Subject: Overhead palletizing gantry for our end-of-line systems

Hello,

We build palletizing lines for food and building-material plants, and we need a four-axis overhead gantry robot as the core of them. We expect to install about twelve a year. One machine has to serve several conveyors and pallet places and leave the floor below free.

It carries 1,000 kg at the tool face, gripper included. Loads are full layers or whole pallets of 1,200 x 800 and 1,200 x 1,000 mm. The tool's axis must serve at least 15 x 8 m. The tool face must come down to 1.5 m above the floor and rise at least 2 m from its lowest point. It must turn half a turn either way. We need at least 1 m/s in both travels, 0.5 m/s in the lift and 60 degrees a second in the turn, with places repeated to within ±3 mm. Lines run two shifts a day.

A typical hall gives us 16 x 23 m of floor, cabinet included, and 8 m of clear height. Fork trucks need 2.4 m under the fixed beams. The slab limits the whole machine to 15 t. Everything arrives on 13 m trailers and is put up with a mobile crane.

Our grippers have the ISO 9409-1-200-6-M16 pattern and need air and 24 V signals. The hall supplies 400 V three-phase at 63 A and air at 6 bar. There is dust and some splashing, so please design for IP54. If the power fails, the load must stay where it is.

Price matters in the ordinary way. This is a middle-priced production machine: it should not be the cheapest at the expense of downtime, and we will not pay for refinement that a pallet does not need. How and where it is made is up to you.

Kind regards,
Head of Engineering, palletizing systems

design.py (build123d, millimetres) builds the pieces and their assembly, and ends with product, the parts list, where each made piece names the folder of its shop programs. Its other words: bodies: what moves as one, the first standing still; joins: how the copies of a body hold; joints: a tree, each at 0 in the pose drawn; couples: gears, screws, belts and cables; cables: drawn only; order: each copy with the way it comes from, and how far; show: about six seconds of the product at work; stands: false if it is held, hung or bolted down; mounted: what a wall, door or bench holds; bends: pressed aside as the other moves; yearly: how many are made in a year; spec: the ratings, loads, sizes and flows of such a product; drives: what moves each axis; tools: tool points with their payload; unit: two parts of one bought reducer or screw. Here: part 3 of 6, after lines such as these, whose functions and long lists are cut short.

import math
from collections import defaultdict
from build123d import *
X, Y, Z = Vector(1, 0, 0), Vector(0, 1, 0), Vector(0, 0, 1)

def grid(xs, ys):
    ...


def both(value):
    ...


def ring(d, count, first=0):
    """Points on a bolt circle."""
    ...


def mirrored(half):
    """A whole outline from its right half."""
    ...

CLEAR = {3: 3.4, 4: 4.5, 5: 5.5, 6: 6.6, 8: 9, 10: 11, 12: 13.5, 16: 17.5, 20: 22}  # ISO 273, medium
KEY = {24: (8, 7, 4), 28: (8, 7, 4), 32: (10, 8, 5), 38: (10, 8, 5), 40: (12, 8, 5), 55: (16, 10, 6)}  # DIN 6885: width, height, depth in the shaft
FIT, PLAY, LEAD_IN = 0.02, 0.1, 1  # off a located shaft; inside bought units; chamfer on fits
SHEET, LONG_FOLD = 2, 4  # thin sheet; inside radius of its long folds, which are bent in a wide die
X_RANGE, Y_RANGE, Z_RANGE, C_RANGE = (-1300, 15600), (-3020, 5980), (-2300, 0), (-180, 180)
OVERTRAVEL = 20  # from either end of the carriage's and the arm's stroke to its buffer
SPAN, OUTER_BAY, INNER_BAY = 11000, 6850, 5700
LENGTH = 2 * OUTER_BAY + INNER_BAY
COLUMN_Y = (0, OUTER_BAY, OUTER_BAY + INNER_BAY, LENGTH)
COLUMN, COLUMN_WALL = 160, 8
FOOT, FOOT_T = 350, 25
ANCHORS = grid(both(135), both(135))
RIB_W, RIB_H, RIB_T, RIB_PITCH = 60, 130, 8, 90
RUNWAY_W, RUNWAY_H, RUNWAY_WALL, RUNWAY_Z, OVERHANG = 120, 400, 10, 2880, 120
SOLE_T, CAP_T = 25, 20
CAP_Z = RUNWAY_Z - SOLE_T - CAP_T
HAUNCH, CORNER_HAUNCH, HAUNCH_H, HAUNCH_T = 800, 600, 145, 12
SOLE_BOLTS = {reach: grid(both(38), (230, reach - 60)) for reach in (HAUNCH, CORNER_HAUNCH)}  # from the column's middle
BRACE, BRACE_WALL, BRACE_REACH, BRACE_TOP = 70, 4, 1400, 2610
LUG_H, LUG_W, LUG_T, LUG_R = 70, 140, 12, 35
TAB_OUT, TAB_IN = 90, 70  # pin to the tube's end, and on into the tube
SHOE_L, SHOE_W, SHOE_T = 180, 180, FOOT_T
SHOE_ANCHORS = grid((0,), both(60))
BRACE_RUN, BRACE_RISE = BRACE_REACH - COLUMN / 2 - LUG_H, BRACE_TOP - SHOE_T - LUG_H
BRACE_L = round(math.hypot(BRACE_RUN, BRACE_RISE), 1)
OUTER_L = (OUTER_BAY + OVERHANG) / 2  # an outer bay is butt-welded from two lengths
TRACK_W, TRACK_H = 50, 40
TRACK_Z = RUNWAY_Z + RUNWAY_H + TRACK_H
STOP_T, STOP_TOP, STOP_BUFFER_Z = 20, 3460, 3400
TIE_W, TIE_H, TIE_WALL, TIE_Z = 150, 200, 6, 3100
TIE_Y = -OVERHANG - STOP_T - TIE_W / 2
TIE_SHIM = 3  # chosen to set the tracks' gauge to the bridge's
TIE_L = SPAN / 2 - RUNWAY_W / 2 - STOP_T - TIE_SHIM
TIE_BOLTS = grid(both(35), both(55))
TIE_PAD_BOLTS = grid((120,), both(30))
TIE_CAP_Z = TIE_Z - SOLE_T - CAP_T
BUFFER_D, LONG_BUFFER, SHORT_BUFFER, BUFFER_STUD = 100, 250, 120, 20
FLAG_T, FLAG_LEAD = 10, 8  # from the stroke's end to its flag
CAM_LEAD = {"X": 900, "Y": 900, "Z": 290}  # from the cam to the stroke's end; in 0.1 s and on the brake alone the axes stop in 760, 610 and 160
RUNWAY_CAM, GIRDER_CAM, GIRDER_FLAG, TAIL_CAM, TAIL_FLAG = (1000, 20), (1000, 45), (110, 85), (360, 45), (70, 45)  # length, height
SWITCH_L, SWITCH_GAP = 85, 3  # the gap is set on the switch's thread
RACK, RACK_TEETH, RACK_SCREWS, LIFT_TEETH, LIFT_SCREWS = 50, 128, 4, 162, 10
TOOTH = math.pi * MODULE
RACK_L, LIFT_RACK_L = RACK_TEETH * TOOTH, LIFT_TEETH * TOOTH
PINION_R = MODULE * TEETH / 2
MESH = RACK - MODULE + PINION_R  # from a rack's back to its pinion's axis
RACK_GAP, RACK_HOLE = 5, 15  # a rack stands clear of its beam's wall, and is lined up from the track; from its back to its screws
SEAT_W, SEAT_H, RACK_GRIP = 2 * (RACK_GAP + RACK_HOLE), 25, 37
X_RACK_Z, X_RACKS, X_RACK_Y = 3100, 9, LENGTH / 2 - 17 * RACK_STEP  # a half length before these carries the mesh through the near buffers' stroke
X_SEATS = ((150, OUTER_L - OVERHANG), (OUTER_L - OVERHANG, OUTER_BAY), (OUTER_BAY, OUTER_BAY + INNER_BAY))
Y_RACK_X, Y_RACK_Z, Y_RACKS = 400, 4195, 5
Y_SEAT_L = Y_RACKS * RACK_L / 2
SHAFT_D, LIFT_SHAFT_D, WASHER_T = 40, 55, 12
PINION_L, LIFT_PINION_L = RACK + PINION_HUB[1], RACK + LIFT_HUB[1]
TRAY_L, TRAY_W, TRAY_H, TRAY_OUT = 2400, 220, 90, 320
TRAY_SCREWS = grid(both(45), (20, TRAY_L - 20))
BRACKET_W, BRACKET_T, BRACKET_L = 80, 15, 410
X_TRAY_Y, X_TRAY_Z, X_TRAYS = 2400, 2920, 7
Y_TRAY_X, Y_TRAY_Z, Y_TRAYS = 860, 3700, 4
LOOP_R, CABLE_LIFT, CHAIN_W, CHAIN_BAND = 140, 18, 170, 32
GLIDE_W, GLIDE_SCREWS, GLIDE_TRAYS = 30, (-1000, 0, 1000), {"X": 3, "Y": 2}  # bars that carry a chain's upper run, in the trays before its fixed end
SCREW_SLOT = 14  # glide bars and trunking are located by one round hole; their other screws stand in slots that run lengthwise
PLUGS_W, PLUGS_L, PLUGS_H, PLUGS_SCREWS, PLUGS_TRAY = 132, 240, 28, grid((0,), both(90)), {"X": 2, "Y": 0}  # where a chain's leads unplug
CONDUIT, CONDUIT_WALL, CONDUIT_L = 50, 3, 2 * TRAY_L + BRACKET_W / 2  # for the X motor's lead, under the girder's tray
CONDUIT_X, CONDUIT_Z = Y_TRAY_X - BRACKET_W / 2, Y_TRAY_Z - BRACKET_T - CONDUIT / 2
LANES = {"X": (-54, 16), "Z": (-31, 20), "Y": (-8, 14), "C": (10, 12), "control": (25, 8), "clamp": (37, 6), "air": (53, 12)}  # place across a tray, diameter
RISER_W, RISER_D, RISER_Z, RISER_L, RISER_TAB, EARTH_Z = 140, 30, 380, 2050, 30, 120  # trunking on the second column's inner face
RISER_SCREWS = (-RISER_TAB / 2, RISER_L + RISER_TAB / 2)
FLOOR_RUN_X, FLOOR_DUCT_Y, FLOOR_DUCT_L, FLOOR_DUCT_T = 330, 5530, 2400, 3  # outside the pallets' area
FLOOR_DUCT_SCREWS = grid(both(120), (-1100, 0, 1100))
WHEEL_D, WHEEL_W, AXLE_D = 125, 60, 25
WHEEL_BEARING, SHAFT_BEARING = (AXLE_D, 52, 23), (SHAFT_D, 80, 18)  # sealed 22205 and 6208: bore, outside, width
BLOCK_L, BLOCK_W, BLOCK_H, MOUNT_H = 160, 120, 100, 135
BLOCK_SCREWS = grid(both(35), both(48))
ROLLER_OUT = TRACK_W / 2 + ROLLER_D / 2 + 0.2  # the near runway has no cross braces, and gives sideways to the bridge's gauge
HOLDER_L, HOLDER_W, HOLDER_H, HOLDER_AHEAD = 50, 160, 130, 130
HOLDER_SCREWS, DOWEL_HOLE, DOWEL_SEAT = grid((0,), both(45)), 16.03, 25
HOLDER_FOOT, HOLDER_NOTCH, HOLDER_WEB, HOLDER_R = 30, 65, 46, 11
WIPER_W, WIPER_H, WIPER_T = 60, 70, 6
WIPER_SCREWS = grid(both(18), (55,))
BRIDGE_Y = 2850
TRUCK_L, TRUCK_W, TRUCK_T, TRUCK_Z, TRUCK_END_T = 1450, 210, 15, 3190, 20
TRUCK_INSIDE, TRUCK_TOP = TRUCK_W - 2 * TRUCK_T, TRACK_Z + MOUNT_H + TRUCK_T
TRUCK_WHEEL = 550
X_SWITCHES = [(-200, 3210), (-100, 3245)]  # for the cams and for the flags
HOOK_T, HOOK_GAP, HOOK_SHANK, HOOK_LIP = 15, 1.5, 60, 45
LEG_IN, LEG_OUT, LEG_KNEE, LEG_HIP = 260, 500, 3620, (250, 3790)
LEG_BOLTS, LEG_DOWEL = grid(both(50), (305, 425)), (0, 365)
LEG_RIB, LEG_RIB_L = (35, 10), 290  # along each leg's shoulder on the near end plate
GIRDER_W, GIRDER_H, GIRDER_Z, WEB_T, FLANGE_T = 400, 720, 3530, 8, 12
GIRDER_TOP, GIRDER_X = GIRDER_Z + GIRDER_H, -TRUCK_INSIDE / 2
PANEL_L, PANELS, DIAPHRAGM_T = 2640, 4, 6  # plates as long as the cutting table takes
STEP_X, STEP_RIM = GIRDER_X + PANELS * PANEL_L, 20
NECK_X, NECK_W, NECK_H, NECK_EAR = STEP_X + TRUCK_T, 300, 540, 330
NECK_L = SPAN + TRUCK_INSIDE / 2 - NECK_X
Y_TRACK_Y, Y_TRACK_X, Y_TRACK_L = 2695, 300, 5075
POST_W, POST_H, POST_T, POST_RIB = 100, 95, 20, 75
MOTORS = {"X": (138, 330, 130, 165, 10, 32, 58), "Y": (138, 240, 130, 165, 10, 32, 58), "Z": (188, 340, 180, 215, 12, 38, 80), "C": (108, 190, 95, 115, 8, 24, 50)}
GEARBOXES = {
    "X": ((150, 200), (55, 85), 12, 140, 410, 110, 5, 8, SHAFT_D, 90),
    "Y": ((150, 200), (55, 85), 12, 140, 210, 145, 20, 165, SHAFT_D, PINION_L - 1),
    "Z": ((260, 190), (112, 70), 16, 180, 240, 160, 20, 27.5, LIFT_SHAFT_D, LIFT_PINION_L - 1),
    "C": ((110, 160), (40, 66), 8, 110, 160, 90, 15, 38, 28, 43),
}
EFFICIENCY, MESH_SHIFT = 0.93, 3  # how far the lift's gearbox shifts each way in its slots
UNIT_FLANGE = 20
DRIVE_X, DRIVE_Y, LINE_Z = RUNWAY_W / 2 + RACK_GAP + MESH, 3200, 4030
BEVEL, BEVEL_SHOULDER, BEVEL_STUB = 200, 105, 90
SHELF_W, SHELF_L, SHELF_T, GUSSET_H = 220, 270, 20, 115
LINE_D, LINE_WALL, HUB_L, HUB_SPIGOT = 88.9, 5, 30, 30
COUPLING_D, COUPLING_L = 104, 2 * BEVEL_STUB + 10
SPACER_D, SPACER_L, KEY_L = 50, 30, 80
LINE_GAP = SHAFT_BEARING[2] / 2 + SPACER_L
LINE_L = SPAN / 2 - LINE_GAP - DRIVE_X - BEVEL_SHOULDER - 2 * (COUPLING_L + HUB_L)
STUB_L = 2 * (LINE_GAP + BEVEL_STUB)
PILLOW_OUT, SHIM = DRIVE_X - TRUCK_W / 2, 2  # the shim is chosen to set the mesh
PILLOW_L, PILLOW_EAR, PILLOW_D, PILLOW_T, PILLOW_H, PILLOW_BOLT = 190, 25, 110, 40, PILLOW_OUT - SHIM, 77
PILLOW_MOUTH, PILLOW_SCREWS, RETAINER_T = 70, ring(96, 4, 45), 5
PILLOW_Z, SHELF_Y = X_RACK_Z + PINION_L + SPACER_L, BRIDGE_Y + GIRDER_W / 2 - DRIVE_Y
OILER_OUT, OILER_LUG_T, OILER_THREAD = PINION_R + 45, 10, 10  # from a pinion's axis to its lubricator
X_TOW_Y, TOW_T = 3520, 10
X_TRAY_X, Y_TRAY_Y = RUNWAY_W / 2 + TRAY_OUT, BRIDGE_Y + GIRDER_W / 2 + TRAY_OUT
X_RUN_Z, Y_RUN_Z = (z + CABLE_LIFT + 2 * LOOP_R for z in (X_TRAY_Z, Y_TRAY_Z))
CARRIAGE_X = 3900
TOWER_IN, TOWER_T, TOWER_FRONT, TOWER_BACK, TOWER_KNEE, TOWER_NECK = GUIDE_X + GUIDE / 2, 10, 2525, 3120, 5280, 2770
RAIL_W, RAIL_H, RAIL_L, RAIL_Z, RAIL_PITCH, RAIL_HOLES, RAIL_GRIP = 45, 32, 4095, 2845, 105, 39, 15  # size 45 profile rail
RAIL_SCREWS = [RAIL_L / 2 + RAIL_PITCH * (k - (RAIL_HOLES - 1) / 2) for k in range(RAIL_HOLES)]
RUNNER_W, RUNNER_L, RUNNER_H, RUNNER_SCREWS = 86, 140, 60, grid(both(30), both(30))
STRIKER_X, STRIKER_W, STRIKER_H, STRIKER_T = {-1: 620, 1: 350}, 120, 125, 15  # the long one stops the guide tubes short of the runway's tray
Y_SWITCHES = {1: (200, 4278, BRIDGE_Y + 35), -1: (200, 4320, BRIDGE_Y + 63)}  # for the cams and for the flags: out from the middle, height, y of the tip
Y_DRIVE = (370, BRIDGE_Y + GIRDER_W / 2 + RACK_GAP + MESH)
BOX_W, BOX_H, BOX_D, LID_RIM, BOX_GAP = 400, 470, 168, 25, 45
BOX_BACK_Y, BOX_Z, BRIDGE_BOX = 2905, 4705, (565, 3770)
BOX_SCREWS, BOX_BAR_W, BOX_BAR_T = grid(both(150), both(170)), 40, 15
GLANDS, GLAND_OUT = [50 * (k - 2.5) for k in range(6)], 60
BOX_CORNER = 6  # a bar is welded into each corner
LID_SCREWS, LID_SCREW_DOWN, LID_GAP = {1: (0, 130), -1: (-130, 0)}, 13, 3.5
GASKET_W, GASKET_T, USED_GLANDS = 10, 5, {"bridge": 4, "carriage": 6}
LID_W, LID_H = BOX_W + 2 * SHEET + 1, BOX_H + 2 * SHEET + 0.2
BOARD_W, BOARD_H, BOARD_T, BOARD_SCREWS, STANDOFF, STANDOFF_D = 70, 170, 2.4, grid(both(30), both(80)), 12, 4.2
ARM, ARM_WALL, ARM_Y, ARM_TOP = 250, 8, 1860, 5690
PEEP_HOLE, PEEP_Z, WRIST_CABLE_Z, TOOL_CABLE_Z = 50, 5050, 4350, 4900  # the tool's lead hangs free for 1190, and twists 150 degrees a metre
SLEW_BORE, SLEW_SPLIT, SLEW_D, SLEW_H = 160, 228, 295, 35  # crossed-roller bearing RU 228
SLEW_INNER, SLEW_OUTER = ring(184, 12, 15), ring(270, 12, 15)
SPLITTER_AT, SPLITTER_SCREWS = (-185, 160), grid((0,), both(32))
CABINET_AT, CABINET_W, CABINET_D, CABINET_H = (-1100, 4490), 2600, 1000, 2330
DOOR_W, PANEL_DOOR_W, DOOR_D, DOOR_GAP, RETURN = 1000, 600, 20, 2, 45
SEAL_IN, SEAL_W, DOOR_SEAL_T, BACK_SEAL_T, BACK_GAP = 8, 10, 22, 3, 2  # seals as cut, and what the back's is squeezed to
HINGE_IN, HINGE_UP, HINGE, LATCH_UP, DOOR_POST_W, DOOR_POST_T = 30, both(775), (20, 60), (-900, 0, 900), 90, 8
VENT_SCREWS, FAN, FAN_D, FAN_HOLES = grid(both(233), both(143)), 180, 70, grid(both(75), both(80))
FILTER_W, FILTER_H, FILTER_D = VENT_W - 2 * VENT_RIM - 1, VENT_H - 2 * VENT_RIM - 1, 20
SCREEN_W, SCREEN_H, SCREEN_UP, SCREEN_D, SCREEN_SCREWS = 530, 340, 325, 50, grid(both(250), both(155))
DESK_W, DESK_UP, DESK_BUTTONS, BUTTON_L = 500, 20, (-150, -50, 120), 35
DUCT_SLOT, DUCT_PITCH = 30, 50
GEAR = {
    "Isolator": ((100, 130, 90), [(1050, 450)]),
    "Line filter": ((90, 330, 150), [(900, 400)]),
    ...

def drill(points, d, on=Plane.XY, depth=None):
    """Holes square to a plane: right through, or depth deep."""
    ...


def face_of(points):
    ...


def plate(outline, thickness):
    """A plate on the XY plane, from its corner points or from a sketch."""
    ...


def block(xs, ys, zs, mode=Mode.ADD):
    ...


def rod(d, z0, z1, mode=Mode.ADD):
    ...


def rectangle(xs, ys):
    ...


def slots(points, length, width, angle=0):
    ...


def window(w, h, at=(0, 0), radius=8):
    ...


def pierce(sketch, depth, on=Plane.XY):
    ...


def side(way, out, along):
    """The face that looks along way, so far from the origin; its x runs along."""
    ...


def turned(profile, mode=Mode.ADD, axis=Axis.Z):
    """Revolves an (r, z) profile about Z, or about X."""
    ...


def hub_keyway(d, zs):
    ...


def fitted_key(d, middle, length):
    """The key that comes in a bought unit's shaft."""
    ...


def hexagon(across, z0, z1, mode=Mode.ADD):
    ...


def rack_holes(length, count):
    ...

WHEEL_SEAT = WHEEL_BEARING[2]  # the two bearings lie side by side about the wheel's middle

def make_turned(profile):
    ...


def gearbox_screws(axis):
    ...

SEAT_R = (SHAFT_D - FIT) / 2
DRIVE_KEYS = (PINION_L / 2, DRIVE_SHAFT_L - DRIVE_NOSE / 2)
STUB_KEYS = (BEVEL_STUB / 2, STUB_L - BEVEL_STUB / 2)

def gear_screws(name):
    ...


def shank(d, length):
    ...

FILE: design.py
def make_chain_plugs():
    with BuildPart() as holder:
        plate(window(PLUGS_W, PLUGS_L), PLUGS_H)
        drill(PLUGS_SCREWS, 6, side(-Z, 0, X), 16)
    return holder.part


def make_trunking():
    """With its lid on; it hangs by the hole in its upper tab, and the lower tab is slotted."""
    with BuildPart() as trunking:
        block(both(RISER_W / 2), (0, RISER_L), (0, RISER_D))
        block(both(RISER_W / 2 - 1), (0, RISER_L), (SHEET, RISER_D - 1), Mode.SUBTRACT)
        block(both(RISER_TAB), (-RISER_TAB, RISER_L + RISER_TAB), (0, SHEET))
        drill([(0, RISER_SCREWS[1])], CLEAR[6])
        pierce(slots([(0, RISER_SCREWS[0])], SCREW_SLOT, CLEAR[6], 90), SHEET)
    return trunking.part


def make_floor_screw():
    with BuildPart() as screw:
        rod(18, 0, 1.5)
        hexagon(13, 1.5, 7)
        rod(8, -FLOOR_DUCT_T, 0)
    return screw.part


def make_seal(w, h, thickness):
    """As cut, round a door or the back."""
    with BuildPart() as seal:
        plate(window(w - 2 * SEAL_IN, h - 2 * SEAL_IN, radius=SEAL_W + 2), thickness)
        pierce(window(w - 2 * (SEAL_IN + SEAL_W), h - 2 * (SEAL_IN + SEAL_W), radius=2), thickness)
    return seal.part


def make_seam_seal():
    with BuildPart() as seal:
        block(both(CABINET_W / 2), (0, SEAL_W), (0, BACK_SEAL_T))
    return seal.part


def rail_section(gap=0):
    """Size 45: the waist is where the runners' balls hook under the head."""
    half, waist = RAIL_W / 2 + gap, RAIL_W / 2 - 5 + gap
    return mirrored([(half, 0), (half, 10 + gap), (waist, 15 + gap), (waist, 19 - gap), (half, 24 - gap), (half, RAIL_H + gap)])


def make_rail():
    holes = grid(RAIL_SCREWS, (0,))
    with BuildPart() as rail:
        plate(rail_section(), RAIL_L)
        drill(holes, CLEAR[12], side(Y, 0, Z))
        drill(holes, 20, side(Y, RAIL_H, Z), RAIL_H - RAIL_GRIP)
    return rail.part


def make_runner(length=RUNNER_L):
    with BuildPart() as runner:
        block(both(RUNNER_W / 2), (9, RUNNER_H), both(length / 2))
        pierce(face_of(rail_section(0.04)), length, Plane.XY.offset(-length / 2))
        drill(RUNNER_SCREWS, 10, side(Y, RUNNER_H, Z), 18)
    return runner.part


def motor_screws(axis):
    return ring(MOTORS[axis][3], 4, 45)


def rotor_profile(axis, gap=0):
    """Shaft, magnet rotor, brake disc and encoder hub."""
    square, length, *_, shaft, reach = MOTORS[axis]
    r, core, disc = (shaft - FIT) / 2 + gap, 0.27 * square + 8 * gap, 0.33 * square + 8 * gap
    return [(0, -reach), (r, -reach), (r, 35 - gap), (core, 35 - gap), (core, length - 105), (r, length - 105), (r, length - 85), (disc, length - 85), (disc, length - 75 + gap),
            (6 + gap, length - 75 + gap), (6 + gap, length - 20 + gap), (0, length - 20 + gap)]


def motor_plug(axis):
    """Where the hybrid cable's plug sits; it points along +x."""
    square, length = MOTORS[axis][:2]
    return Vector(square / 2 + 35, 0, length - 75)


def make_motor(axis):
    square, length, pilot, _, screw, *_ = MOTORS[axis]
    with BuildPart() as stator:
        block(both(square / 2), both(square / 2), (0, length - 45))
        chamfer(stator.edges().filter_by(Axis.Z), 2)
        with Locations(*ring(MOTORS[axis][3] + 2 * screw, 4, 45)):
            rod(4 * screw, UNIT_FLANGE, length, Mode.SUBTRACT)
        turned([(0, length - 45), (0.42 * square, length - 45), (0.42 * square, length, 12), (0, length)])
        rod(pilot - FIT, -3.5, 0)
        with Locations(side(X, square / 2, Y)), Locations((0, motor_plug(axis).Z)):
            rod(32, -1, 35)
        drill(motor_screws(axis), CLEAR[screw])
        turned(rotor_profile(axis, PLAY), Mode.SUBTRACT)
    return stator.part


def make_rotor(axis):
    *_, shaft, reach = MOTORS[axis]
    with BuildPart() as rotor:
        turned(rotor_profile(axis))
        fitted_key(shaft, -reach / 2 - 4, reach - 18)
    return rotor.part


def output_profile(axis, gap=0):
    """Output shaft and planet carrier, with the room for the sun."""
    *_, body, _, _, _, shoulder, shaft, reach = GEARBOXES[axis]
    r, neck, carrier = (shaft - FIT) / 2, shaft / 2 + 5 + gap, body / 2 - 15 + gap
    return [(0, -shoulder - reach), (r, -shoulder - reach, LEAD_IN), (r, -shoulder), (neck, -shoulder), (neck, 25 - gap), (carrier, 25 - gap), (carrier, 65 + gap),
            (18.3 - 3 * gap, 65 + gap), (18.3 - 3 * gap, 35), (0, 35)]


def input_profile(axis, gap=0):
    """Sun shaft and the hub that takes the motor's shaft."""
    height, (*_, shaft, reach) = GEARBOXES[axis][4], MOTORS[axis]
    hub = shaft / 2 + 12 + gap
    return [(0, 35.3 - 3 * gap), (18 + gap, 35.3 - 3 * gap), (18 + gap, height - reach - 15 - gap), (hub, height - reach - 15 - gap), (hub, height - 8 + gap),
            (shaft / 2 + 6 + gap, height - 8 + gap), (shaft / 2 + 6 + gap, height - 5 + 50 * gap), (0, height - 5 + 50 * gap)]


def make_gearbox(axis):
    (w, h), _, screw, body, height, pilot, pilot_l, shoulder, *_ = GEARBOXES[axis]
    square, _, motor_pilot, _, motor_screw, *_ = MOTORS[axis]
    with BuildPart() as case:
        plate(window(w, h), UNIT_FLANGE)
        drill(gearbox_screws(axis), CLEAR[screw])
        if axis == "Z":
            pierce(slots(gearbox_screws(axis), CLEAR[screw] + 2 * MESH_SHIFT, CLEAR[screw]), UNIT_FLANGE)
        rod(body, UNIT_FLANGE, height - 30)
        turned([(0, -pilot_l), (pilot / 2, -pilot_l, LEAD_IN), (pilot / 2, 0), (0, 0)])
        rod(0.75 * pilot, 3 - shoulder, 0)
        block(both(square / 2), both(square / 2), (height - 30, height))
        drill([(0, 0)], motor_pilot, Plane.XY.offset(height), 4)
        drill(motor_screws(axis), motor_screw, Plane.XY.offset(height), 25)
        turned(output_profile(axis, PLAY), Mode.SUBTRACT)
        turned(input_profile(axis, PLAY), Mode.SUBTRACT)
    return case.part


def make_gearbox_output(axis):
    *_, shoulder, shaft, reach = GEARBOXES[axis]
    with BuildPart() as output:
        turned(output_profile(axis))
        fitted_key(shaft, -shoulder - reach / 2, reach - 8)
        drill([(0, 0)], 12, side(-Z, shoulder + reach, X), 28)
    return output.part


def make_gearbox_input(axis):
    height, (*_, shaft, reach) = GEARBOXES[axis][4], MOTORS[axis]
    with BuildPart() as sun:
        turned(input_profile(axis))
        rod(shaft, height - reach - 2, height, Mode.SUBTRACT)
        hub_keyway(shaft, (height - reach, height))
    return sun.part


def crown_profile(gap=0):
    """The bevel gearbox's hollow shaft with its wheel, teeth left plain."""
    return [(0, -BEVEL / 2 + 1 - 10 * gap), (30 + gap, -BEVEL / 2 + 1 - 10 * gap), (30 + gap, -75 - gap), (60 + gap, -75 - gap), (60 + gap, -61 + gap), (40 + gap, -41 + gap),
            (30 + gap, -41 + gap), (30 + gap, BEVEL / 2 - 8 + 80 * gap), (0, BEVEL / 2 - 8 + 80 * gap)]


def side_shaft_profile(gap=0):
    return [(0, 41 - gap), (40 + gap, 41 - gap), (60 + gap, 61 - gap), (60 + gap, 75 + gap), (25 + gap, 75 + gap), (25 + gap, BEVEL_SHOULDER), (SEAT_R, BEVEL_SHOULDER),
            (SEAT_R, BEVEL_SHOULDER + BEVEL_STUB, LEAD_IN), (0, BEVEL_SHOULDER + BEVEL_STUB)]


def make_bevel_case():
    with BuildPart() as case:
        block(both(BEVEL / 2), both(BEVEL / 2), both(BEVEL / 2))
        chamfer(case.edges().filter_by(Axis.Z), 12)
        drill([(0, 0)], GEARBOXES["X"][5] + FIT, Plane.XY.offset(BEVEL / 2), 6)
        for way in both(1):
            drill(gearbox_screws("X"), 12, side(Z * way, BEVEL / 2, X), 25)
        turned(crown_profile(PLAY), Mode.SUBTRACT)
        turned(side_shaft_profile(PLAY), Mode.SUBTRACT, Axis.X)
    return case.part


def make_bevel_hollow_shaft():
    with BuildPart() as shaft:
        turned(crown_profile())
        drill([(0, 0)], SHAFT_D)
        hub_keyway(SHAFT_D, both(BEVEL / 2))
    return shaft.part


def make_bevel_side_shaft():
    with BuildPart() as shaft:
        turned(side_shaft_profile())
        fitted_key(SHAFT_D, BEVEL_SHOULDER + BEVEL_STUB / 2, KEY_L)
    return shaft.part


def make_slew_ring(outer):
    gap, race = 0.03 * outer, SLEW_SPLIT / 2
    vee = [(race - 4 + gap, SLEW_H), (race - 4 + gap, SLEW_H / 2 + 8), (race + 4 + gap, SLEW_H / 2), (race - 4 + gap, SLEW_H / 2 - 8), (race - 4 + gap, 0)]
    edge = (SLEW_D if outer else SLEW_BORE) / 2
    with BuildPart() as slew:
        turned([(edge, 0, 1), (edge, SLEW_H, 1), *vee])
        drill(SLEW_OUTER if outer else SLEW_INNER, CLEAR[10])
    return slew.part


def make_switch():
    """Its sensing face is the origin; the plug is at its top."""
    with BuildPart() as switch:
        rod(18, 0, SWITCH_L - 12)
        rod(12, 0, SWITCH_L)
    return switch.part


def make_lubricator():
    with BuildPart() as cartridge:
        turned([(0, -24), (3.5, -24), (3.5, -14), (OILER_THREAD / 2, -14), (OILER_THREAD / 2, 0), (14, 0), (14, 15), (30, 30), (30, 115, 6), (0, 115)])
    return cartridge.part


def make_fitting(head, high, length=12):
    """A breather, plug, socket or coupling with an M16 thread."""
    with BuildPart() as fitting:
        hexagon(22, 0, 6)
        rod(head, 6, high)
        shank(16, length)
    return fitting.part


def make_earth_stud():
    with BuildPart() as stud:
        rod(14, 0, 3)
        hexagon(10, 3, 8)
        rod(6, -8, 14)
    return stud.part


def make_earth_tab():
    with BuildPart() as tab:
        plate(window(25, 45, radius=3), 3)
        hexagon(10, 3, 8)
        rod(6, 3, 14)
    return tab.part


def make_splitter():
    with BuildPart() as splitter:
        block(both(15), both(40), (0, 4))
        block(both(15), both(25), (4, 25))
        drill(SPLITTER_SCREWS, CLEAR[5])
    return splitter.part


def make_gland():
    with BuildPart() as gland:
        hexagon(19, 0, 3.5)
        turned([(0, -8), (8, -8), (8, 5.5), (10.6, 5.5), (10.6, 25, 3), (0, 25)])
        drill([(0, 0)], 10)
    return gland.part


def make_lid_gasket():
    """As cut; the box's rim sinks into it."""
    w, h = LID_W - 2 * SHEET, LID_H - 2 * SHEET
    with BuildPart() as gasket:
        plate(rectangle(both(w / 2), both(h / 2)), GASKET_T)
        chamfer(gasket.edges().group_by(Axis.Z)[0], SHEET)
        block(both(w / 2 - GASKET_W), both(h / 2 - GASKET_W), (0, GASKET_T), Mode.SUBTRACT)
    return gasket.part


def make_peep_plug():
    return make_turned([(0, -ARM_WALL - 4), (PEEP_HOLE / 2 - 2, -ARM_WALL - 4), (PEEP_HOLE / 2 + 0.6, -ARM_WALL), (PEEP_HOLE / 2, -ARM_WALL), (PEEP_HOLE / 2, 0),
                        (PEEP_HOLE / 2 + 6, 0), (PEEP_HOLE / 2 + 6, 3, 1.5), (0, 3)])


def make_bush(hole, wall):
    r, bore = hole / 2, hole / 2 - 1.5
    return make_turned([(bore, -wall - 3), (r - 0.7, -wall - 3), (r + 0.5, -wall), (r, -wall), (r, 0), (r + 2, 0), (r + 2, 2, 0.8), (bore, 2, 0.8)])

def make_cable_entry(w, h, wall, cables):
    """A split insert that snaps into a window and grips each cable; cables: place across it, diameter."""
    with BuildPart() as entry:
        extrude(window(w + 4, h + 4), amount=3)
        extrude(window(w, h), amount=-wall)
        extrude(Plane.XY.offset(-wall) * window(w + 1, h + 1, radius=8.5), amount=-3, taper=20)
        for place, d in cables:
            drill([(place, 0)], d + 0.4)
    return entry.part


def make_standoff():
    with BuildPart() as post:
        rod(STANDOFF_D, 0, STANDOFF)
        drill([(0, 0)], 3)
    return post.part


def make_hinge():
    with BuildPart() as hinge:
        block(both(HINGE[0] / 2), both(HINGE[1] / 2), (SHEET, DOOR_D))
        drill([(0, 0)], 6, Plane.XY.offset(DOOR_D), 15)
    return hinge.part


def make_latch():
    with BuildPart() as latch:
        turned([(0, 0), (13, 0), (13, 8, 2), (0, 8)])
        shank(8, DOOR_D + 12)
    return latch.part


def make_filter_tray():
    """Fills a door's window, and seals on the door with its rim; the mat is left out"""
    with BuildPart() as tray:
        plate(window(FILTER_W, FILTER_H), FILTER_D)
        extrude(Plane.XY.offset(SHEET) * window(FILTER_W + 11, FILTER_H + 11), amount=3)
        pierce(window(FILTER_W - 10, FILTER_H - 10), FILTER_D - 3)
        with Locations(*FAN_HOLES):
            rod(12, 0, FILTER_D)
        drill(FAN_HOLES, 4, depth=14)
    return tray.part


def make_outlet_filter():
    with BuildPart() as outlet:
        add(make_filter_tray())
        pierce(slots(grid((-150, 0, 150), range(-100, 101, 25)), 125, 18), FILTER_D)
    return outlet.part


def make_fan():
    with BuildPart() as fan:
        add(make_filter_tray())
        extrude(Plane.XY.offset(FILTER_D) * window(FAN, FAN), amount=FAN_D - FILTER_D)
        drill([(0, 0)], FAN - 12)
        rod(70, FILTER_D, FAN_D)
        for angle in range(0, 180, 45):
            with Locations(Rot(0, 0, angle)):
                block(both(FAN / 2 - 3), both(3), (FILTER_D, FAN_D - 5))
    return fan.part


def make_screen():
    with BuildPart() as screen:
        plate(window(SCREEN_W, SCREEN_H), 35)
        pierce(window(SCREEN_W - 110, SCREEN_H - 70), -3, Plane.XY.offset(35))
        block(both(SCREEN_W / 2 - 40), both(SCREEN_H / 2 - 40), (-SCREEN_D, 0))
        drill(SCREEN_SCREWS, 5, depth=14)
    return screen.part


def make_button(head, high):
    with BuildPart() as button:
        turned([(0, -BUTTON_L), (11, -BUTTON_L), (11, -8), (11.7, -SHEET), (11, -SHEET), (11, 0), (15, 0), (15, high - 10), (head / 2, high - 10), (head / 2, high, 3), (0, high)])
    return button.part


def make_cabinet_unit(name):
    """A case with terminal steps, on a foot with two screw holes."""
    (w, h, d), _ = GEAR[name]
    with BuildPart() as unit:
        block(both(w / 2 + 20 * (w > h)), both(h / 2 + 20 * (w <= h)), (0, 3))
        block(both(w / 2), both(h / 2), (3, 0.7 * d))
        block(both(w / 2), both(0.32 * h), (0.7 * d, d))
        drill(gear_screws(name), CLEAR[5])
    return unit.part


def make_wiring_duct():
    (w, h, d), _ = GEAR["Wiring duct"]
    with BuildPart() as duct:
        block(both(w / 2 + 20), both(h / 2), (0, 3))
        block(both(w / 2), both(h / 2), (3, d))
        block(both(w / 2), both(h / 2 - 3), (3, d - 3), Mode.SUBTRACT)
        with Locations(*grid(range(DUCT_PITCH - w // 2, w // 2, DUCT_PITCH), (0,))):
            block(both(DUCT_SLOT / 2), both(h / 2), (6, d - 6), Mode.SUBTRACT)
        drill(gear_screws("Wiring duct"), CLEAR[5])
    return duct.part


# ================================================================ Putting it together
PLACES, BODIES, JOINS, GROUPS, MOUNTED = defaultdict(list), defaultdict(list), [], [], []


def at(x=0, y=0, z=0, along=X, up=Z):
    return Location(Plane((x, y, z), x_dir=along, z_dir=up))


def toward(frame, way=Z):
    """A direction of that frame, as the hall sees it."""
    return (frame * Pos(way)).position - frame.position


def spread(frame, points):
    return [frame * Pos(*point) for point in points]


def join(kind, copy, others):
    JOINS.extend([copy, other, kind] for other in ([others] if isinstance(others, str) else others))


class Unit:
    """What is put together in one place, step by step. A piece comes in along its own z unless a way is given."""

    def __init__(self, name, body):
        self.name, self.body, self.steps = name, body, []

    def copy(self, piece, place, body=None, **joins):
        PLACES[piece].append(place)
        name = f"{piece}-{len(PLACES[piece])}"
        BODIES[body or self.body].append(name)
        for kind, others in joins.items():
            join(kind, name, others)
        return name

    def step(self, names, way, travel=200):
        self.steps.append({"put": names, "from": [round(v, 6) for v in way], "travel": travel} if self.steps else {"put": names})
        return names

    def put(self, piece, place, way=None, travel=200, **words):
        return self.step([self.copy(piece, place, **words)], way or toward(place), travel)[0]

    def put_all(self, piece, places, way=None, travel=200, **words):
        return self.step([self.copy(piece, place, **words) for place in places], way or toward(places[0]), travel)

    def screw(self, piece, frame, points=((0, 0),), travel=60, **words):
        return self.put_all(piece, spread(frame, points), travel=travel, **words)

    def add(self, unit, way, travel=300):
        GROUPS.append({"group": unit.name, "steps": unit.steps})
        self.step(["@" + unit.name], way, travel)


site = Unit("site", "frame")
SIDES = ((0, 1), (SPAN, -1))  # each runway's x, and the way to the hall's middle


# ---------------------------------------------------------------- Frame; plates are joined by MAG fillet welds, runway lengths by butt welds
def stand_column(frame, tube, cap, cap_z, haunch=None, turns=(), braces=()):
    unit = Unit(f"column {len(PLACES['Foot plate']) + 1}", "frame")
    foot = unit.put("Foot plate", frame)
    post = unit.put(tube, frame * Pos(0, 0, FOOT_T), weld=foot)
    ribs = [frame * Rot(0, 0, turn) * at(COLUMN / 2, (v + RIB_T) / 2, FOOT_T, X, -Y) for turn in range(0, 360, 90) for v in both(RIB_PITCH)]
    unit.put_all("Foot rib", ribs, Z, weld=[foot, post])
    top = unit.put(cap, frame * Pos(0, 0, cap_z), weld=post)
    for turn in turns:
        unit.put(haunch, frame * Rot(0, 0, turn) * at(-HAUNCH_T / 2, 0, cap_z, Y, X), weld=[post, top])
    braces = [at(*frame.position, way.cross(Z)) for way in braces]
    for brace in braces:
        unit.put("Brace lug", brace * at(LUG_T / 2, COLUMN / 2 + LUG_H, BRACE_TOP, -Z, X), toward(brace, Y), weld=post)
    site.add(unit, Z)
    MOUNTED.extend([foot, *site.screw("Anchor", frame * Pos(0, 0, FOOT_T), ANCHORS, 300)])
    return braces


def fit_brace(frame):
    number, pin_z = len(PLACES["Brace"]) + 1, SHOE_T + LUG_H
    shoe, floor = Unit(f"shoe {number}", "frame"), frame * at(0, BRACE_REACH, 0, Y)
    sole = shoe.put("Brace shoe", floor)
    shoe.put("Brace lug", frame * at(LUG_T / 2, BRACE_REACH, pin_z, Y, X), Z, weld=sole)
    site.add(shoe, Z)
    MOUNTED.extend([sole, *site.screw("Anchor", floor * Pos(0, 0, SHOE_T), SHOE_ANCHORS, 300)])
    brace, line = Unit(f"brace {number}", "frame"), frame * at(0, BRACE_REACH, pin_z, X, Vector(0, -BRACE_RUN, BRACE_RISE))
    tube = brace.put("Brace", line * Pos(0, 0, TAB_OUT))
    for z, way in ((0, Z), (BRACE_L, -Z)):
        brace.put("Brace tab", line * at(-LUG_T / 2, 0, z, way, X), toward(line, -way), weld=tube)
    site.add(brace, toward(frame, -X))
    site.put_all("Bolt M20x50", [line * at(-LUG_T / 2, 0, z, Z, -X) for z in (0, BRACE_L)], travel=300)
    site.put_all("Lock nut M20", [line * at(1.5 * LUG_T, 0, z, Z, X) for z in (0, BRACE_L)], travel=300)


TRACKS = defaultdict(list)


def strip_places(axis, switch, length, cam):
    """The middles of an axis's two cams or flags, for a switch that stands there as drawn; on Z they move and the switch stands."""
    stroke = {"X": X_RANGE, "Y": Y_RANGE, "Z": [-z for z in reversed(Z_RANGE)]}[axis]
    return [switch + end + way * (length / 2 + (-CAM_LEAD[axis] if cam else FLAG_LEAD)) for end, way in zip(stroke, both(1))]


def lay_tube(unit, frame, inner, kind, start, length, seat, before=()):
    """A length of runway with its track and rack seat, and on the near runway the brackets of the cable tray."""
    tube = unit.put(f"{kind} runway", frame * at(0, start, RUNWAY_Z + RUNWAY_H / 2, X, Y), weld=before)
    track = unit.put(f"{kind} track", frame * at(0, start, TRACK_Z - TRACK_H / 2, X, Y), Z, weld=tube)
    if TRACKS[round(frame.position.X)] and (before or kind == "Inner"):  # the lengths are lined up with a straightedge, butt-welded and dressed flush
        join("weld", track, TRACKS[round(frame.position.X)][-1])
    TRACKS[round(frame.position.X)].append(track)
    ledge = frame * at(inner * (RUNWAY_W + SEAT_W) / 2, X_SEATS[seat][0] - (OUTER_BAY if kind == "Inner" else 0), X_RACK_Z - SEAT_H / 2, X, Y)
    unit.put(("End rack seat", "Outer rack seat", "Inner rack seat")[seat], ledge, toward(frame, X * inner), weld=tube)
    ends = sorted((frame * Pos(0, y, 0)).position.Y for y in (start, start + length))
    brackets = [y for y in (X_TRAY_Y + TRAY_L * k for k in range(X_TRAYS + 1)) if ends[0] < y < ends[1] and frame.position.X == 0]
    if brackets:
        unit.put_all("Tray bracket", [at(RUNWAY_W / 2, y, X_TRAY_Z - BRACKET_T) for y in brackets], X, weld=tube)
    return tube


def lift_runway(unit, soles):
    site.add(unit, Z)
    site.put_all("Bolt M20x40", [frame * at(x, y, CAP_Z, X, -Z) for frame, reach in soles for x, y in SOLE_BOLTS[reach]], travel=50)


def erect_outer_runway(frame, inner):
    unit, joint = Unit(f"outer runway {len(PLACES['Stop plate']) + 1}", "frame"), frame * at(0, OUTER_BAY, 0, -X)
    first = lay_tube(unit, frame, inner, "Outer", -OVERHANG, OUTER_L, 0)
    second = lay_tube(unit, frame, inner, "Outer", OUTER_L - OVERHANG, OUTER_L, 1, first)
    unit.put("Corner sole", frame * Pos(0, 0, RUNWAY_Z - SOLE_T), -Z, weld=first)
    unit.put("Sole", joint * Pos(0, 0, RUNWAY_Z - SOLE_T), -Z, weld=second)
    stop = unit.put("Stop plate", frame * at(0, -OVERHANG, 0, X, -Y), weld=first)
    unit.put("Stop rib", frame * at(inner * (RUNWAY_W - STOP_T) / 2 + STOP_T / 2, -OVERHANG - STOP_T, 0, -Y, -X), toward(frame, -Y), weld=stop)
    if frame.position.X == 0:
        places = [(strip_places("X", BRIDGE_Y + u, RUNWAY_CAM[0], cam)[frame.position.Y > 0], z) for (u, z), cam in zip(X_SWITCHES, (True, False))]
        unit.put_all("Runway flag", [at(RUNWAY_W / 2, y, z - RUNWAY_CAM[1] / 2, Y, X) for y, z in places], X, weld=first)
    lift_runway(unit, [(frame, CORNER_HAUNCH), (joint, HAUNCH)])
    site.put("Long buffer", frame * at(0, -OVERHANG, STOP_BUFFER_Z, X, Y))


def erect_inner_runway(x, inner):
    unit, soles = Unit(f"inner runway {len(PLACES['Inner runway']) + 1}", "frame"), [at(x, COLUMN_Y[1]), at(x, COLUMN_Y[2], 0, -X)]
    tube = lay_tube(unit, soles[0], inner, "Inner", 0, INNER_BAY, 2)
    unit.put_all("Sole", [frame * Pos(0, 0, RUNWAY_Z - SOLE_T) for frame in soles], -Z, weld=tube)
    lift_runway(unit, [(frame, HAUNCH) for frame in soles])


def fit_tie(frame):
    unit, middle = Unit(f"tie {len(PLACES['Tie']) + 1}", "frame"), TIE_Z + TIE_H / 2
    tube = unit.put("Tie", frame * at(TIE_SHIM + STOP_T, 0, middle, Y, X))
    unit.put("Tie end", frame * at(TIE_SHIM, 0, middle, Y, X), toward(frame, -X), weld=tube)
    pad = frame * at(TIE_SHIM + STOP_T + TIE_L, 0, TIE_Z - SOLE_T, -X)
    unit.put("Tie pad", pad, -Z, weld=tube)
    site.add(unit, Z, 500)
    site.put("Tie shim", frame * at(0, 0, middle, Y, X), Z, 400)
    site.screw("Bolt M16x40", frame * at(-STOP_T, 0, middle, Y, -X), TIE_BOLTS)
    site.screw("Bolt M16x40", pad * at(0, 0, -CAP_T, X, -Z), TIE_PAD_BOLTS)


def lay_racks(unit, frame, count, piece="Rack", length=RACK_L, screws=RACK_SCREWS):
    """Racks end to end along the frame's x, teeth toward its y."""
    racks = [unit.put(piece, frame * Pos(k * length, 0, 0), toward(frame, Y)) for k in range(count)]
    unit.screw("Screw M12x55", frame * Pos(0, 0, RACK_GRIP), grid(rack_holes(count * length, count * screws), (RACK_HOLE,)), 80)
    return racks


def meshing(frame, along):
    """A pinion's place, turned into mesh with the racks of that frame."""
    return frame * Pos(along, MESH, 0) * Rot(0, 0, -90 - math.degrees(along % TOOTH / PINION_R))


def lay_trays(unit, axis, frame, count, feed=None):
    for k in range(count):
        unit.put("Feed tray" if k == feed else "Tray", frame * Pos(0, (k + 0.5) * TRAY_L, 0))
    unit.screw("Button screw M8x16", frame * Pos(0, 0, SHEET), [(x, y + k * TRAY_L) for k in range(count) for x, y in TRAY_SCREWS])
    bars, plugs = grid(both(CHAIN_W / 2), [(k + 0.5) * TRAY_L for k in range(GLIDE_TRAYS[axis])]), (PLUGS_TRAY[axis] + 0.5) * TRAY_L
    unit.put_all("Glide bar", spread(frame * Pos(0, 0, SHEET), bars))
    unit.put("Chain plugs", frame * Pos(0, plugs, SHEET))
    holes = [(x, y + v) for x, y in bars for v in GLIDE_SCREWS] + [(u, plugs + v) for u, v in PLUGS_SCREWS]
    unit.put_all("Button screw M6x12", [frame * at(x, y, 0, X, -Z) for x, y in holes], travel=30)


brace_frames = []
for x, inner in SIDES:
    outward = [X] if x else []
    brace_frames += stand_column(at(x, 0), "Column", "Corner cap", CAP_Z, "Corner haunch", (0,), [Y] + outward)
    for y in COLUMN_Y[1:3]:
        brace_frames += stand_column(at(x, y), "Riser column" if (x, y) == (0, OUTER_BAY) else "Column", "Cap", CAP_Z, "Haunch", (0, 180), outward)
    brace_frames += stand_column(at(x, LENGTH, 0, -X), "Column", "Corner cap", CAP_Z, "Corner haunch", (0,), [-Y] + outward)
for y in (TIE_Y, LENGTH - TIE_Y):
    stand_column(at(SPAN / 2, y), "Tie column", "Tie cap", TIE_CAP_Z)
for x, inner in SIDES:
    erect_outer_runway(at(x, 0), inner)
    erect_inner_runway(x, inner)
    erect_outer_runway(at(x, LENGTH, 0, -X), -inner)
    join("weld", TRACKS[x][2], TRACKS[x][4])
for x, inner in SIDES:
    for y in (TIE_Y, LENGTH - TIE_Y):
        fit_tie(at(x + inner * RUNWAY_W / 2, y, 0, X * inner))
for brace_frame in brace_frames:
    fit_brace(brace_frame)
X_RACK_X = RUNWAY_W / 2 + RACK_GAP
X_RACK_FRAMES = (at(X_RACK_X, X_RACK_Y + X_RACKS * RACK_L, X_RACK_Z, -Y), at(SPAN - X_RACK_X, X_RACK_Y, X_RACK_Z, Y))
X_ALONG = [abs(DRIVE_Y - frame.position.Y) for frame in X_RACK_FRAMES]
x_racks = [lay_racks(site, frame, X_RACKS)[int(along // RACK_L)] for frame, along in zip(X_RACK_FRAMES, X_ALONG)]
for rack_frame, start in zip(X_RACK_FRAMES, (X_RACKS * RACK_L, -RACK_L / 2)):
    lay_racks(site, rack_frame * Pos(start, 0, 0), 1, "Short rack", RACK_L / 2, RACK_SCREWS // 2)
lay_trays(site, "X", at(X_TRAY_X, X_TRAY_Y, X_TRAY_Z), X_TRAYS, feed=1)
RISER, DUCT_FRAME = at(COLUMN / 2, OUTER_BAY, RISER_Z, Y, X), at(FLOOR_RUN_X, FLOOR_DUCT_Y)
site.put("Trunking", RISER)
site.screw("Button screw M6x12", RISER * Pos(0, 0, SHEET), grid((0,), RISER_SCREWS))
MOUNTED.extend([site.put("Floor duct", DUCT_FRAME), *site.screw("Floor screw", DUCT_FRAME * Pos(0, 0, FLOOR_DUCT_T), FLOOR_DUCT_SCREWS)])

# ---------------------------------------------------------------- Wheel blocks, bearings, drives and boxes, which the axes share
WHEELS = []


def fit_bearing(unit, name, place, inner_body, outer_body, **joins):
    rings = [unit.copy(f"{name} outer ring", place, outer_body, **joins), unit.copy(f"{name} inner ring", place, inner_body)]
    return unit.step(rings, toward(place), 60)


def fit_wheel(unit, frame, screw, grip, axis, track, lead=HOLDER_AHEAD):
    """A wheel block with its wiper and, lead ahead of it, two guide rollers; the frame lies on the track, under the wheel."""
    body, axle = f"wheel {len(WHEELS) + 1}", frame * at(0, 0, WHEEL_D / 2, X, Y)
    hub = Unit(body, unit.body)
    wheel = hub.put("Wheel", axle, body=body)
    for z in (-WHEEL_SEAT, 0):
        fit_bearing(hub, "Wheel bearing", axle * Pos(0, 0, z), unit.body, body, press=wheel)
    hub.put("Circlip", axle * Pos(0, 0, WHEEL_SEAT), body=body, snap=wheel)
    hub.put("Axle spacer", axle * Pos(0, 0, WHEEL_SEAT))
    hub.put("Axle spacer", axle * at(0, 0, -WHEEL_SEAT, X, -Z))
    housing = Unit(body + " block", unit.body)
    housing.put("Wheel block", frame * Pos(0, 0, MOUNT_H))
    housing.add(hub, -Z)
    housing.put("Axle", axle * Pos(0, 0, BLOCK_W / 2))
    close_shaft(housing, axle * Pos(0, 0, -BLOCK_W / 2), "Small end washer")
    wiper = frame * at(BLOCK_L / 2, 0, 0, Y, X)
    housing.put("Wiper", wiper)
    housing.screw("Button screw M6x16", wiper * Pos(0, 0, WIPER_T), WIPER_SCREWS)
    unit.add(housing, -Z)
    unit.screw(screw, frame * Pos(0, 0, MOUNT_H + grip), BLOCK_SCREWS)
    guide, ahead = Unit(body + " rollers", unit.body), frame * Pos(lead, 0, 0)
    holder, studs = guide.put("Roller holder", ahead * Pos(0, 0, MOUNT_H)), grid((0,), both(ROLLER_OUT))
    guide.put("Dowel 16x40", ahead * Pos(0, 0, MOUNT_H - DOWEL_SEAT), travel=40, press=holder)
    guide.screw("Guide roller", ahead * at(0, 0, MOUNT_H - HOLDER_H, X, -Z), studs)
    guide.screw("Roller nut", ahead * Pos(0, 0, MOUNT_H - HOLDER_H + HOLDER_FOOT), studs, 25)
    unit.add(guide, -Z)
    unit.screw(screw, ahead * Pos(0, 0, MOUNT_H + grip), HOLDER_SCREWS)
    WHEELS.append((body, unit.body, axle, axis, wheel, track))


def close_shaft(unit, end, washer="End washer", **words):
    """A washer and a bolt, set in thread locker, draw up what sits on a shaft's end, which points to the frame's -z."""
    unit.put(washer, end * at(0, 0, 0, X, -Z), travel=30, **words)
    unit.screw("Bolt M12x30", end * at(0, 0, -WASHER_T, X, -Z), travel=30, **words)


def pillow(name, frame, shaft_body):
    unit = Unit(name, "bridge")
    unit.put("Pillow block", frame)
    fit_bearing(unit, "Shaft bearing", frame * Pos(0, 0, -SHAFT_BEARING[2]), shaft_body, "bridge")
    unit.put("Bearing retainer", frame)
    unit.screw("Screw M6x16", frame * Pos(0, 0, RETAINER_T), PILLOW_SCREWS)
    return unit


def bolt_pillow(unit, frame):
    unit.put("Pillow shim", frame * at(0, -PILLOW_OUT, -PILLOW_T / 2, X, Y), toward(frame, -Z), 50)
    unit.screw("Screw M12x40", frame * at(0, PILLOW_EAR - PILLOW_H, -PILLOW_T / 2, X, Y), grid(both(PILLOW_BOLT), (0,)))


def key_on(shaft, middle):
    return shaft * at(SHAFT_D / 2 - KEY[SHAFT_D][2], 0, middle, Z, X)


SERVOS = {}


def fit_servo(unit, axis, body, case, output, plug_turn, screws, pinion=None, travel=300):
    """Gearbox and motor; pinion is its piece, place and end washer, where it sits on the gearbox's own shaft."""
    drive, turning, rotor = Unit(f"{axis} drive", body), f"{axis} pinion", f"{axis} rotor"
    parts = [drive.copy(f"{axis} gearbox", case), drive.copy(f"{axis} gearbox output", output, turning), drive.copy(f"{axis} gearbox input", case, rotor)]
    drive.step(parts, Z)
    if pinion:
        gear = Unit(f"{axis} gear", turning)
        hub = gear.put(*pinion[:2])
        if axis == "Z":
            gear.put("Shrink disc", pinion[1] * Pos(0, 0, RACK + 3), clamp=hub)
        drive.add(gear, toward(case, -Z), 200)
        close_shaft(drive, pinion[1], pinion[2], body=turning)
    face = case * Pos(0, 0, GEARBOXES[axis][4])
    motor = face * Rot(0, 0, plug_turn)
    drive.step([drive.copy(f"{axis} motor", motor), drive.copy(f"{axis} rotor", face, rotor)], toward(case))
    drive.screw(screws[0], motor * Pos(0, 0, UNIT_FLANGE), motor_screws(axis))
    unit.add(drive, toward(case), travel)
    unit.screw(screws[1], case * Pos(0, 0, UNIT_FLANGE), gearbox_screws(axis))
    SERVOS[axis] = (body, case, motor * Pos(motor_plug(axis)))


OILERS = []


def fit_oiler(unit, frame, lug, pinion, way):
    """A lubricator feeds a felt that wipes the teeth; the frame's x runs along them."""
    OILERS.append([unit.put("Oiler felt", frame * Pos(0, 0, -OILER_LUG_T), way, 80, glue=lug), pinion])
    unit.put("Lubricator", frame)


SWITCHES = defaultdict(list)


def fit_switch(unit, axis, tip, nut, body=None):
    unit.put("Limit switch", tip, travel=70, body=body)
    unit.put("Switch nut", tip * Pos(0, 0, nut), travel=70, body=body)
    SWITCHES[axis].append(tip * Pos(0, 0, SWITCH_L))


def box_bars(frame):
    return [frame * Pos(0, v, -BOX_BAR_T) for _, v in BOX_SCREWS[:2]]


def fit_junction_box(unit, frame):
    box = Unit(f"{unit.body} box", unit.body)
    case, blank = box.put("Junction box", frame), len(GLANDS) - USED_GLANDS[unit.body]
    corners = grid(both(BOX_W / 2 - SHEET - BOX_CORNER / 2), both(BOX_H / 2 - SHEET - BOX_CORNER / 2))
    box.put_all("Box corner", spread(frame * Pos(0, 0, 2 * SHEET), corners), weld=case)
    for way, places in LID_SCREWS.items():
        box.screw("Clinch nut M4", frame * at(0, way * (BOX_H / 2 - SHEET), BOX_D - LID_SCREW_DOWN, X, -Y * way), grid(places, (0,)), 20, press=case)
    box.put_all("Standoff", spread(frame, BOARD_SCREWS), toward(frame, -Z), press=case)
    box.put("Sensor board", frame * Pos(0, 0, STANDOFF))
    box.screw("Button screw M3x6", frame * Pos(0, 0, STANDOFF + BOARD_T), BOARD_SCREWS)
    for number, place in enumerate(GLANDS):
        box.put("Gland plug" if number < blank else "Gland", frame * at(BOX_W / 2, place, GLAND_OUT, Y, X), travel=60)
    box.screw("Gland nut", frame * at(BOX_W / 2 - SHEET, 0, GLAND_OUT, Y, -X), grid(GLANDS, (0,)))
    unit.add(box, toward(frame))
    unit.screw("Button screw M8x16", frame * Pos(0, 0, SHEET), BOX_SCREWS)
    lid, outside = Unit(f"{unit.body} lid", unit.body), frame * at(0, 0, BOX_D + LID_GAP + SHEET, X, -Z)
    lid.put("Lid gasket", outside * Pos(0, 0, SHEET), glue=lid.put("Box lid", outside))
    unit.add(lid, toward(frame))
    for way, places in LID_SCREWS.items():
        unit.screw("Button screw M4x8", frame * at(0, way * LID_H / 2, BOX_D - LID_SCREW_DOWN, X, Y * way), grid(places, (0,)))


# ---------------------------------------------------------------- Bridge
def weld_girder():
    unit, starts = Unit("girder", "bridge"), [GIRDER_X + PANEL_L * k for k in range(PANELS)]
    front, back = BRIDGE_Y - GIRDER_W / 2, BRIDGE_Y + GIRDER_W / 2

    def under(row, x0, x1):
        return [name for name, x in zip(row, starts) if x < x1 and x + PANEL_L > x0]

    def run(piece, place, way, *rows):
        row = []
        for k, x in enumerate(starts):
            row.append(unit.put(piece, Pos(x, 0, 0) * place, way, weld=row[-1:] + [other[k] for other in rows]))
        return row

    def across(x, way=1):
        return at(x + TRUCK_T * (way < 0), BRIDGE_Y, 0, Y * way, X * way)

    bottom = run("Girder flange", at(0, BRIDGE_Y, GIRDER_Z), Z)
    rear = run("Web", at(0, back, GIRDER_Z, X, -Y), Y, bottom)
    top = run("Girder flange", at(0, BRIDGE_Y, GIRDER_TOP - FLANGE_T), Z, rear)
    for x in [GIRDER_X + PANEL_L * k / 3 for k in range(1, 3 * PANELS)] + [(buffer * Pos(0, 0, -POST_T / 2)).position.X for buffer in Y_BUFFERS]:
        walls = [name for row in (bottom, rear, top) for name in under(row, x - 1, x + 1)]
        unit.put("Diaphragm", at(x - DIAPHRAGM_T / 2, BRIDGE_Y, GIRDER_Z + GIRDER_H / 2, Y, X), -Y, 450, weld=walls)
    face = run("Web", at(0, front + WEB_T, GIRDER_Z, X, -Y), -Y, bottom, top)
    ends = [unit.put("Near end plate", across(GIRDER_X - TRUCK_T), -X, weld=[row[0] for row in (bottom, rear, top, face)])]
    for way in both(1):
        hip, slope = Vector(0, BRIDGE_Y + way * LEG_HIP[0], LEG_HIP[1] - LEG_RIB[1]), Vector(0, way * (LEG_OUT - LEG_HIP[0]), LEG_KNEE - LEG_HIP[1])
        unit.put("Leg rib", at(*(hip + X * (GIRDER_X - TRUCK_T - LEG_RIB[0] / 2)), X, slope), -X, weld=ends[0])
    step = unit.put("Step plate", across(STEP_X), X, weld=[row[-1] for row in (bottom, rear, top, face)])
    neck = [unit.put("Neck web", at(NECK_X, back, GIRDER_Z, X, -Y), Y, weld=step)]
    neck += unit.put_all("Neck flange", [at(NECK_X, back - NECK_W / 2, z) for z in (GIRDER_Z, GIRDER_Z + NECK_H - FLANGE_T)], -Y, weld=[step, neck[0]])
    neck.append(unit.put("Neck front", at(NECK_X, back - NECK_W + WEB_T, GIRDER_Z, X, -Y), weld=[step, *neck[1:]]))
    ends.append(unit.put("Far end plate", across(NECK_X + NECK_L), weld=neck))
    for (x, inner), end, webs in zip(SIDES, ends, ((face[0], rear[0]), (neck[3], neck[0]))):
        for way, web in zip(both(1), webs):
            inside = across(x + inner * (TRUCK_W - TRUCK_T) / 2 - TRUCK_T / 2, way)
            leg = unit.put("Neck leg plate" if web == neck[3] else "Leg plate", inside, Y * way, weld=web)
            unit.put("Leg foot", at(x, BRIDGE_Y, TRUCK_TOP, X * way), -Z, weld=[leg, end])
            unit.put("Leg back", at(x, BRIDGE_Y, 0, Y * way), Y * way, weld=[leg, end])
        drive_x = x + inner * DRIVE_X
        shelf = unit.put("Drive shelf", at(drive_x, DRIVE_Y, LINE_Z - BEVEL / 2 - SHELF_T), Y, weld=webs[1])
        gussets = [at(drive_x + u - TOWER_T / 2, back, LINE_Z - BEVEL / 2 - SHELF_T, Y, X) for u in both(SHELF_W / 2 - TOWER_T)]
        unit.put_all("Shelf gusset", gussets, Y, weld=[shelf, webs[1]])
    for x in (Y_TRACK_X, Y_TRACK_X + Y_TRACK_L):
        unit.put("Girder track", at(x, Y_TRACK_Y, GIRDER_TOP + TRACK_H / 2, Y, X), Z, weld=under(top, x + 100, x + Y_TRACK_L - 100))
        unit.put("Girder track", at(x, Y_TRACK_Y, GIRDER_Z - TRACK_H / 2, Y, X), -Z, weld=under(bottom, x + 100, x + Y_TRACK_L - 100))
    for x in (Y_RACK_X, Y_RACK_X + Y_SEAT_L):
        unit.put("Girder rack seat", at(x, back + SEAT_W / 2, Y_RACK_Z - SEAT_H / 2, Y, X), Y, weld=under(rear, x, x + Y_SEAT_L))
    brackets = []
    for x in (Y_TRAY_X + TRAY_L * k for k in range(Y_TRAYS + 1)):
        brackets.append(unit.put("Girder tray bracket", at(x, back, Y_TRAY_Z - BRACKET_T, Y), Y, weld=under(rear, x, x + 1)))
    for k in (0, 1):
        unit.put("Conduit", at(CONDUIT_X + k * CONDUIT_L, Y_TRAY_Y + LANES["X"][0], CONDUIT_Z, Y, X), -Z, weld=brackets[2 * k:2 * k + 3])
    unit.put("Pillow pad", at(CENTRE_PILLOW.position.X - PILLOW_T / 2, (back + DRIVE_Y - PILLOW_OUT) / 2, LINE_Z - PILLOW_L / 2, Y), Y, weld=rear[2])
    unit.put_all("Box bar", box_bars(BRIDGE_BOX_FRAME), weld=rear[0])
    for end, (way, flange, buffer) in enumerate(zip(both(1), (top[0], top[-1]), Y_BUFFERS)):
        post = unit.put("Buffer post", buffer * Pos(0, -POST_H, -POST_T), Z, weld=flange)
        unit.put("Buffer rib", at(buffer.position.X + way * POST_T, BRIDGE_Y + way * POST_T / 2, GIRDER_TOP, X * way, -Y * way), Z, weld=[post, flange])
        for piece, (length, _), hand in (("Girder cam", GIRDER_CAM, 1), ("Girder flag", GIRDER_FLAG, -1)):
            out, _, tip = Y_SWITCHES[hand]
            middle = strip_places("Y", CARRIAGE_X + hand * out, length, hand > 0)[end]
            unit.put(piece, at(middle, tip + SWITCH_GAP + FLAG_T, GIRDER_TOP, X, -Y), Z, weld=flange)
    return unit


def build_truck(x, inner):
    unit, top_z = Unit(f"truck {len(PLACES['Truck top']) + 1}", "bridge"), TRUCK_TOP - TRUCK_T
    top = unit.put("Truck top", at(x, BRIDGE_Y, top_z))
    cheeks = [unit.put(piece, at(x + way * (TRUCK_W - TRUCK_T) / 2 - TRUCK_T / 2, BRIDGE_Y, 0, Y, X), X * way, weld=top)
              for piece, way in (("Truck side", -inner), ("Truck drive side", inner))]

    def upright(y, thickness):
        return at(x, y + inner * thickness / 2, 0, X * inner, -Y * inner)

    unit.put_all("Truck end", [upright(BRIDGE_Y + u, TRUCK_END_T) for u in both((TRUCK_L - TRUCK_END_T) / 2)], -Z, weld=[top, *cheeks])
    unit.put("Truck oiler lug", upright(DRIVE_Y - OILER_OUT + OILER_LUG_T / 2, OILER_LUG_T), X * inner, weld=cheeks[1])
    if not x:
        tow = unit.put("Truck tow arm", upright(X_TOW_Y + TOW_T / 2, TOW_T), X, weld=cheeks[1])
        unit.put("Strain relief", at(X_TRAY_X, X_TOW_Y, X_RUN_Z, X, -Y), travel=30, snap=tow)
        for u, z in X_SWITCHES:
            tip = RUNWAY_W / 2 + FLAG_T + SWITCH_GAP
            fit_switch(unit, "X", at(tip, BRIDGE_Y + u, z, Y, X), TRUCK_W / 2 - tip)
    for way in both(1):
        y = BRIDGE_Y + way * TRUCK_WHEEL
        fit_wheel(unit, at(x, y, TRACK_Z, Y * way), "Screw M12x35", TRUCK_T, "X", f"Outer track-{(5 if x else 1) + (y > OUTER_L - OVERHANG)}")
    return unit, top, [upright(BRIDGE_Y + u, HOOK_T) for u in both((TRUCK_L + HOOK_T) / 2)]


def fit_bevel(unit, x, inner, pinion, turning, way):
    centre = at(x + inner * DRIVE_X, DRIVE_Y, LINE_Z, X * inner)
    parts = [unit.copy("Bevel gearbox", centre), unit.copy("Bevel hollow shaft", pinion * Pos(0, 0, LINE_Z - X_RACK_Z), turning),
             unit.copy("Bevel side shaft", at(*centre.position, Z, X * inner), "line shaft")]
    unit.step(parts, way)
    unit.screw("Bolt M12x40", centre * at(0, 0, -BEVEL / 2 - SHELF_T, X, -Z), gearbox_screws("X"))


def fit_line_tube(unit, x, shafts):
    """The couplings take up sag and misalignment; shafts: what they are keyed and clamped to."""
    shaft = Unit(f"line tube {len(PLACES['Line tube']) + 1}", "line shaft")
    tube = shaft.put("Line tube", at(x + COUPLING_L + HUB_L, DRIVE_Y, LINE_Z, Z, X))
    ends = [at(x, DRIVE_Y, LINE_Z, Z, X), at(x + LINE_L + 2 * (COUPLING_L + HUB_L), DRIVE_Y, LINE_Z, Z, -X)]
    hubs = [shaft.put("Line hub", end * Pos(0, 0, COUPLING_L), toward(end, -Z), weld=tube) for end in ends]
    for end, hub, other in zip(ends, hubs, shafts):
        shaft.put("Coupling", end, toward(end, -Z), clamp=[hub, other])
    unit.add(shaft, X, 100)


def fit_pinion_shaft(unit, x, inner, pinion, turning):
    drive, shaft = Unit(turning + " shaft", turning), pinion * Pos(0, 0, 1)
    drive.put("Pinion shaft", shaft)
    seat = at(x + inner * DRIVE_X, DRIVE_Y, PILLOW_Z, Y * inner, -Z)
    drive.add(pillow(turning + " pillow", seat, turning), -Z)
    drive.put("Shaft spacer", pinion * Pos(0, 0, PINION_L), -Z)
    drive.put_all("Key", [key_on(shaft, middle) for middle in DRIVE_KEYS])
    gear = drive.put("Pinion", pinion, -Z)
    close_shaft(drive, pinion)
    unit.add(drive, -Z, 1000)
    bolt_pillow(unit, seat)
    fit_oiler(unit, at(x + inner * DRIVE_X, DRIVE_Y - OILER_OUT, X_RACK_Z + RACK / 2, Z, -Y), f"Truck oiler lug-{1 + (x > 0)}", gear, -Z)


CENTRE_PILLOW = at(SPAN / 2 + SHAFT_BEARING[2] / 2, DRIVE_Y, LINE_Z, -Z, X)

BRIDGE_BOX_FRAME = at(BRIDGE_BOX[0], BRIDGE_Y + GIRDER_W / 2 + BOX_BAR_T, BRIDGE_BOX[1], -Z, Y)
Y_BUFFERS = [at(CARRIAGE_X + end + way * (STRIKER_X[way] + OVERTRAVEL + SHORT_BUFFER), BRIDGE_Y, GIRDER_TOP + POST_H, -Y * way, -X * way) for end, way in zip(Y_RANGE, both(1))]
X_PINIONS, X_TURNING = [meshing(frame, along) for frame, along in zip(X_RACK_FRAMES, X_ALONG)], ("X near pinion", "X pinion")
Y_RACK_FRAME, Y_ALONG = at(Y_RACK_X, BRIDGE_Y + GIRDER_W / 2 + RACK_GAP, Y_RACK_Z), CARRIAGE_X + Y_DRIVE[0] - Y_RACK_X

bridge, hooks = weld_girder(), []
y_rack = lay_racks(bridge, Y_RACK_FRAME, Y_RACKS)[int(Y_ALONG // RACK_L)]
for x, inner in SIDES:
    truck, truck_top, truck_hooks = build_truck(x, inner)
    hooks += [(hook, inner) for hook in truck_hooks]
    bridge.add(truck, -Z)
    bridge.screw("Bolt M20x35", at(x, BRIDGE_Y, TRUCK_TOP - TRUCK_T, X, -Z), [(u, way * v) for u, v in LEG_BOLTS for way in both(1)])
    bridge.put_all("Dowel 16x40", spread(at(x, BRIDGE_Y, TRUCK_TOP - TRUCK_T), grid((0,), both(LEG_DOWEL[1]))), -Z, 60, press=truck_top)
fit_bevel(bridge, *SIDES[0], X_PINIONS[0], X_TURNING[0], Z)
fit_line_tube(bridge, DRIVE_X + BEVEL_SHOULDER, ("Bevel side shaft-1", "Centre shaft-1"))
centre, centre_shaft = Unit("centre bearing", "line shaft"), at((SPAN - STUB_L) / 2, DRIVE_Y, LINE_Z, Z, X)
centre.put("Centre shaft", centre_shaft)
centre.add(pillow("centre pillow", CENTRE_PILLOW, "line shaft"), X)
for way in both(1):
    centre.put("Shaft spacer", at(SPAN / 2 + way * SHAFT_BEARING[2] / 2, DRIVE_Y, LINE_Z, Z, X * way))
centre.put_all("Key", [key_on(centre_shaft, middle) for middle in STUB_KEYS])
bridge.add(centre, X)
bolt_pillow(bridge, CENTRE_PILLOW)
fit_line_tube(bridge, SPAN / 2 + LINE_GAP, ("Centre shaft-1", "Bevel side shaft-2"))
fit_bevel(bridge, *SIDES[1], X_PINIONS[1], X_TURNING[1], X)
for (x, inner), pinion, turning in zip(SIDES, X_PINIONS, X_TURNING):
    fit_pinion_shaft(bridge, x, inner, pinion, turning)
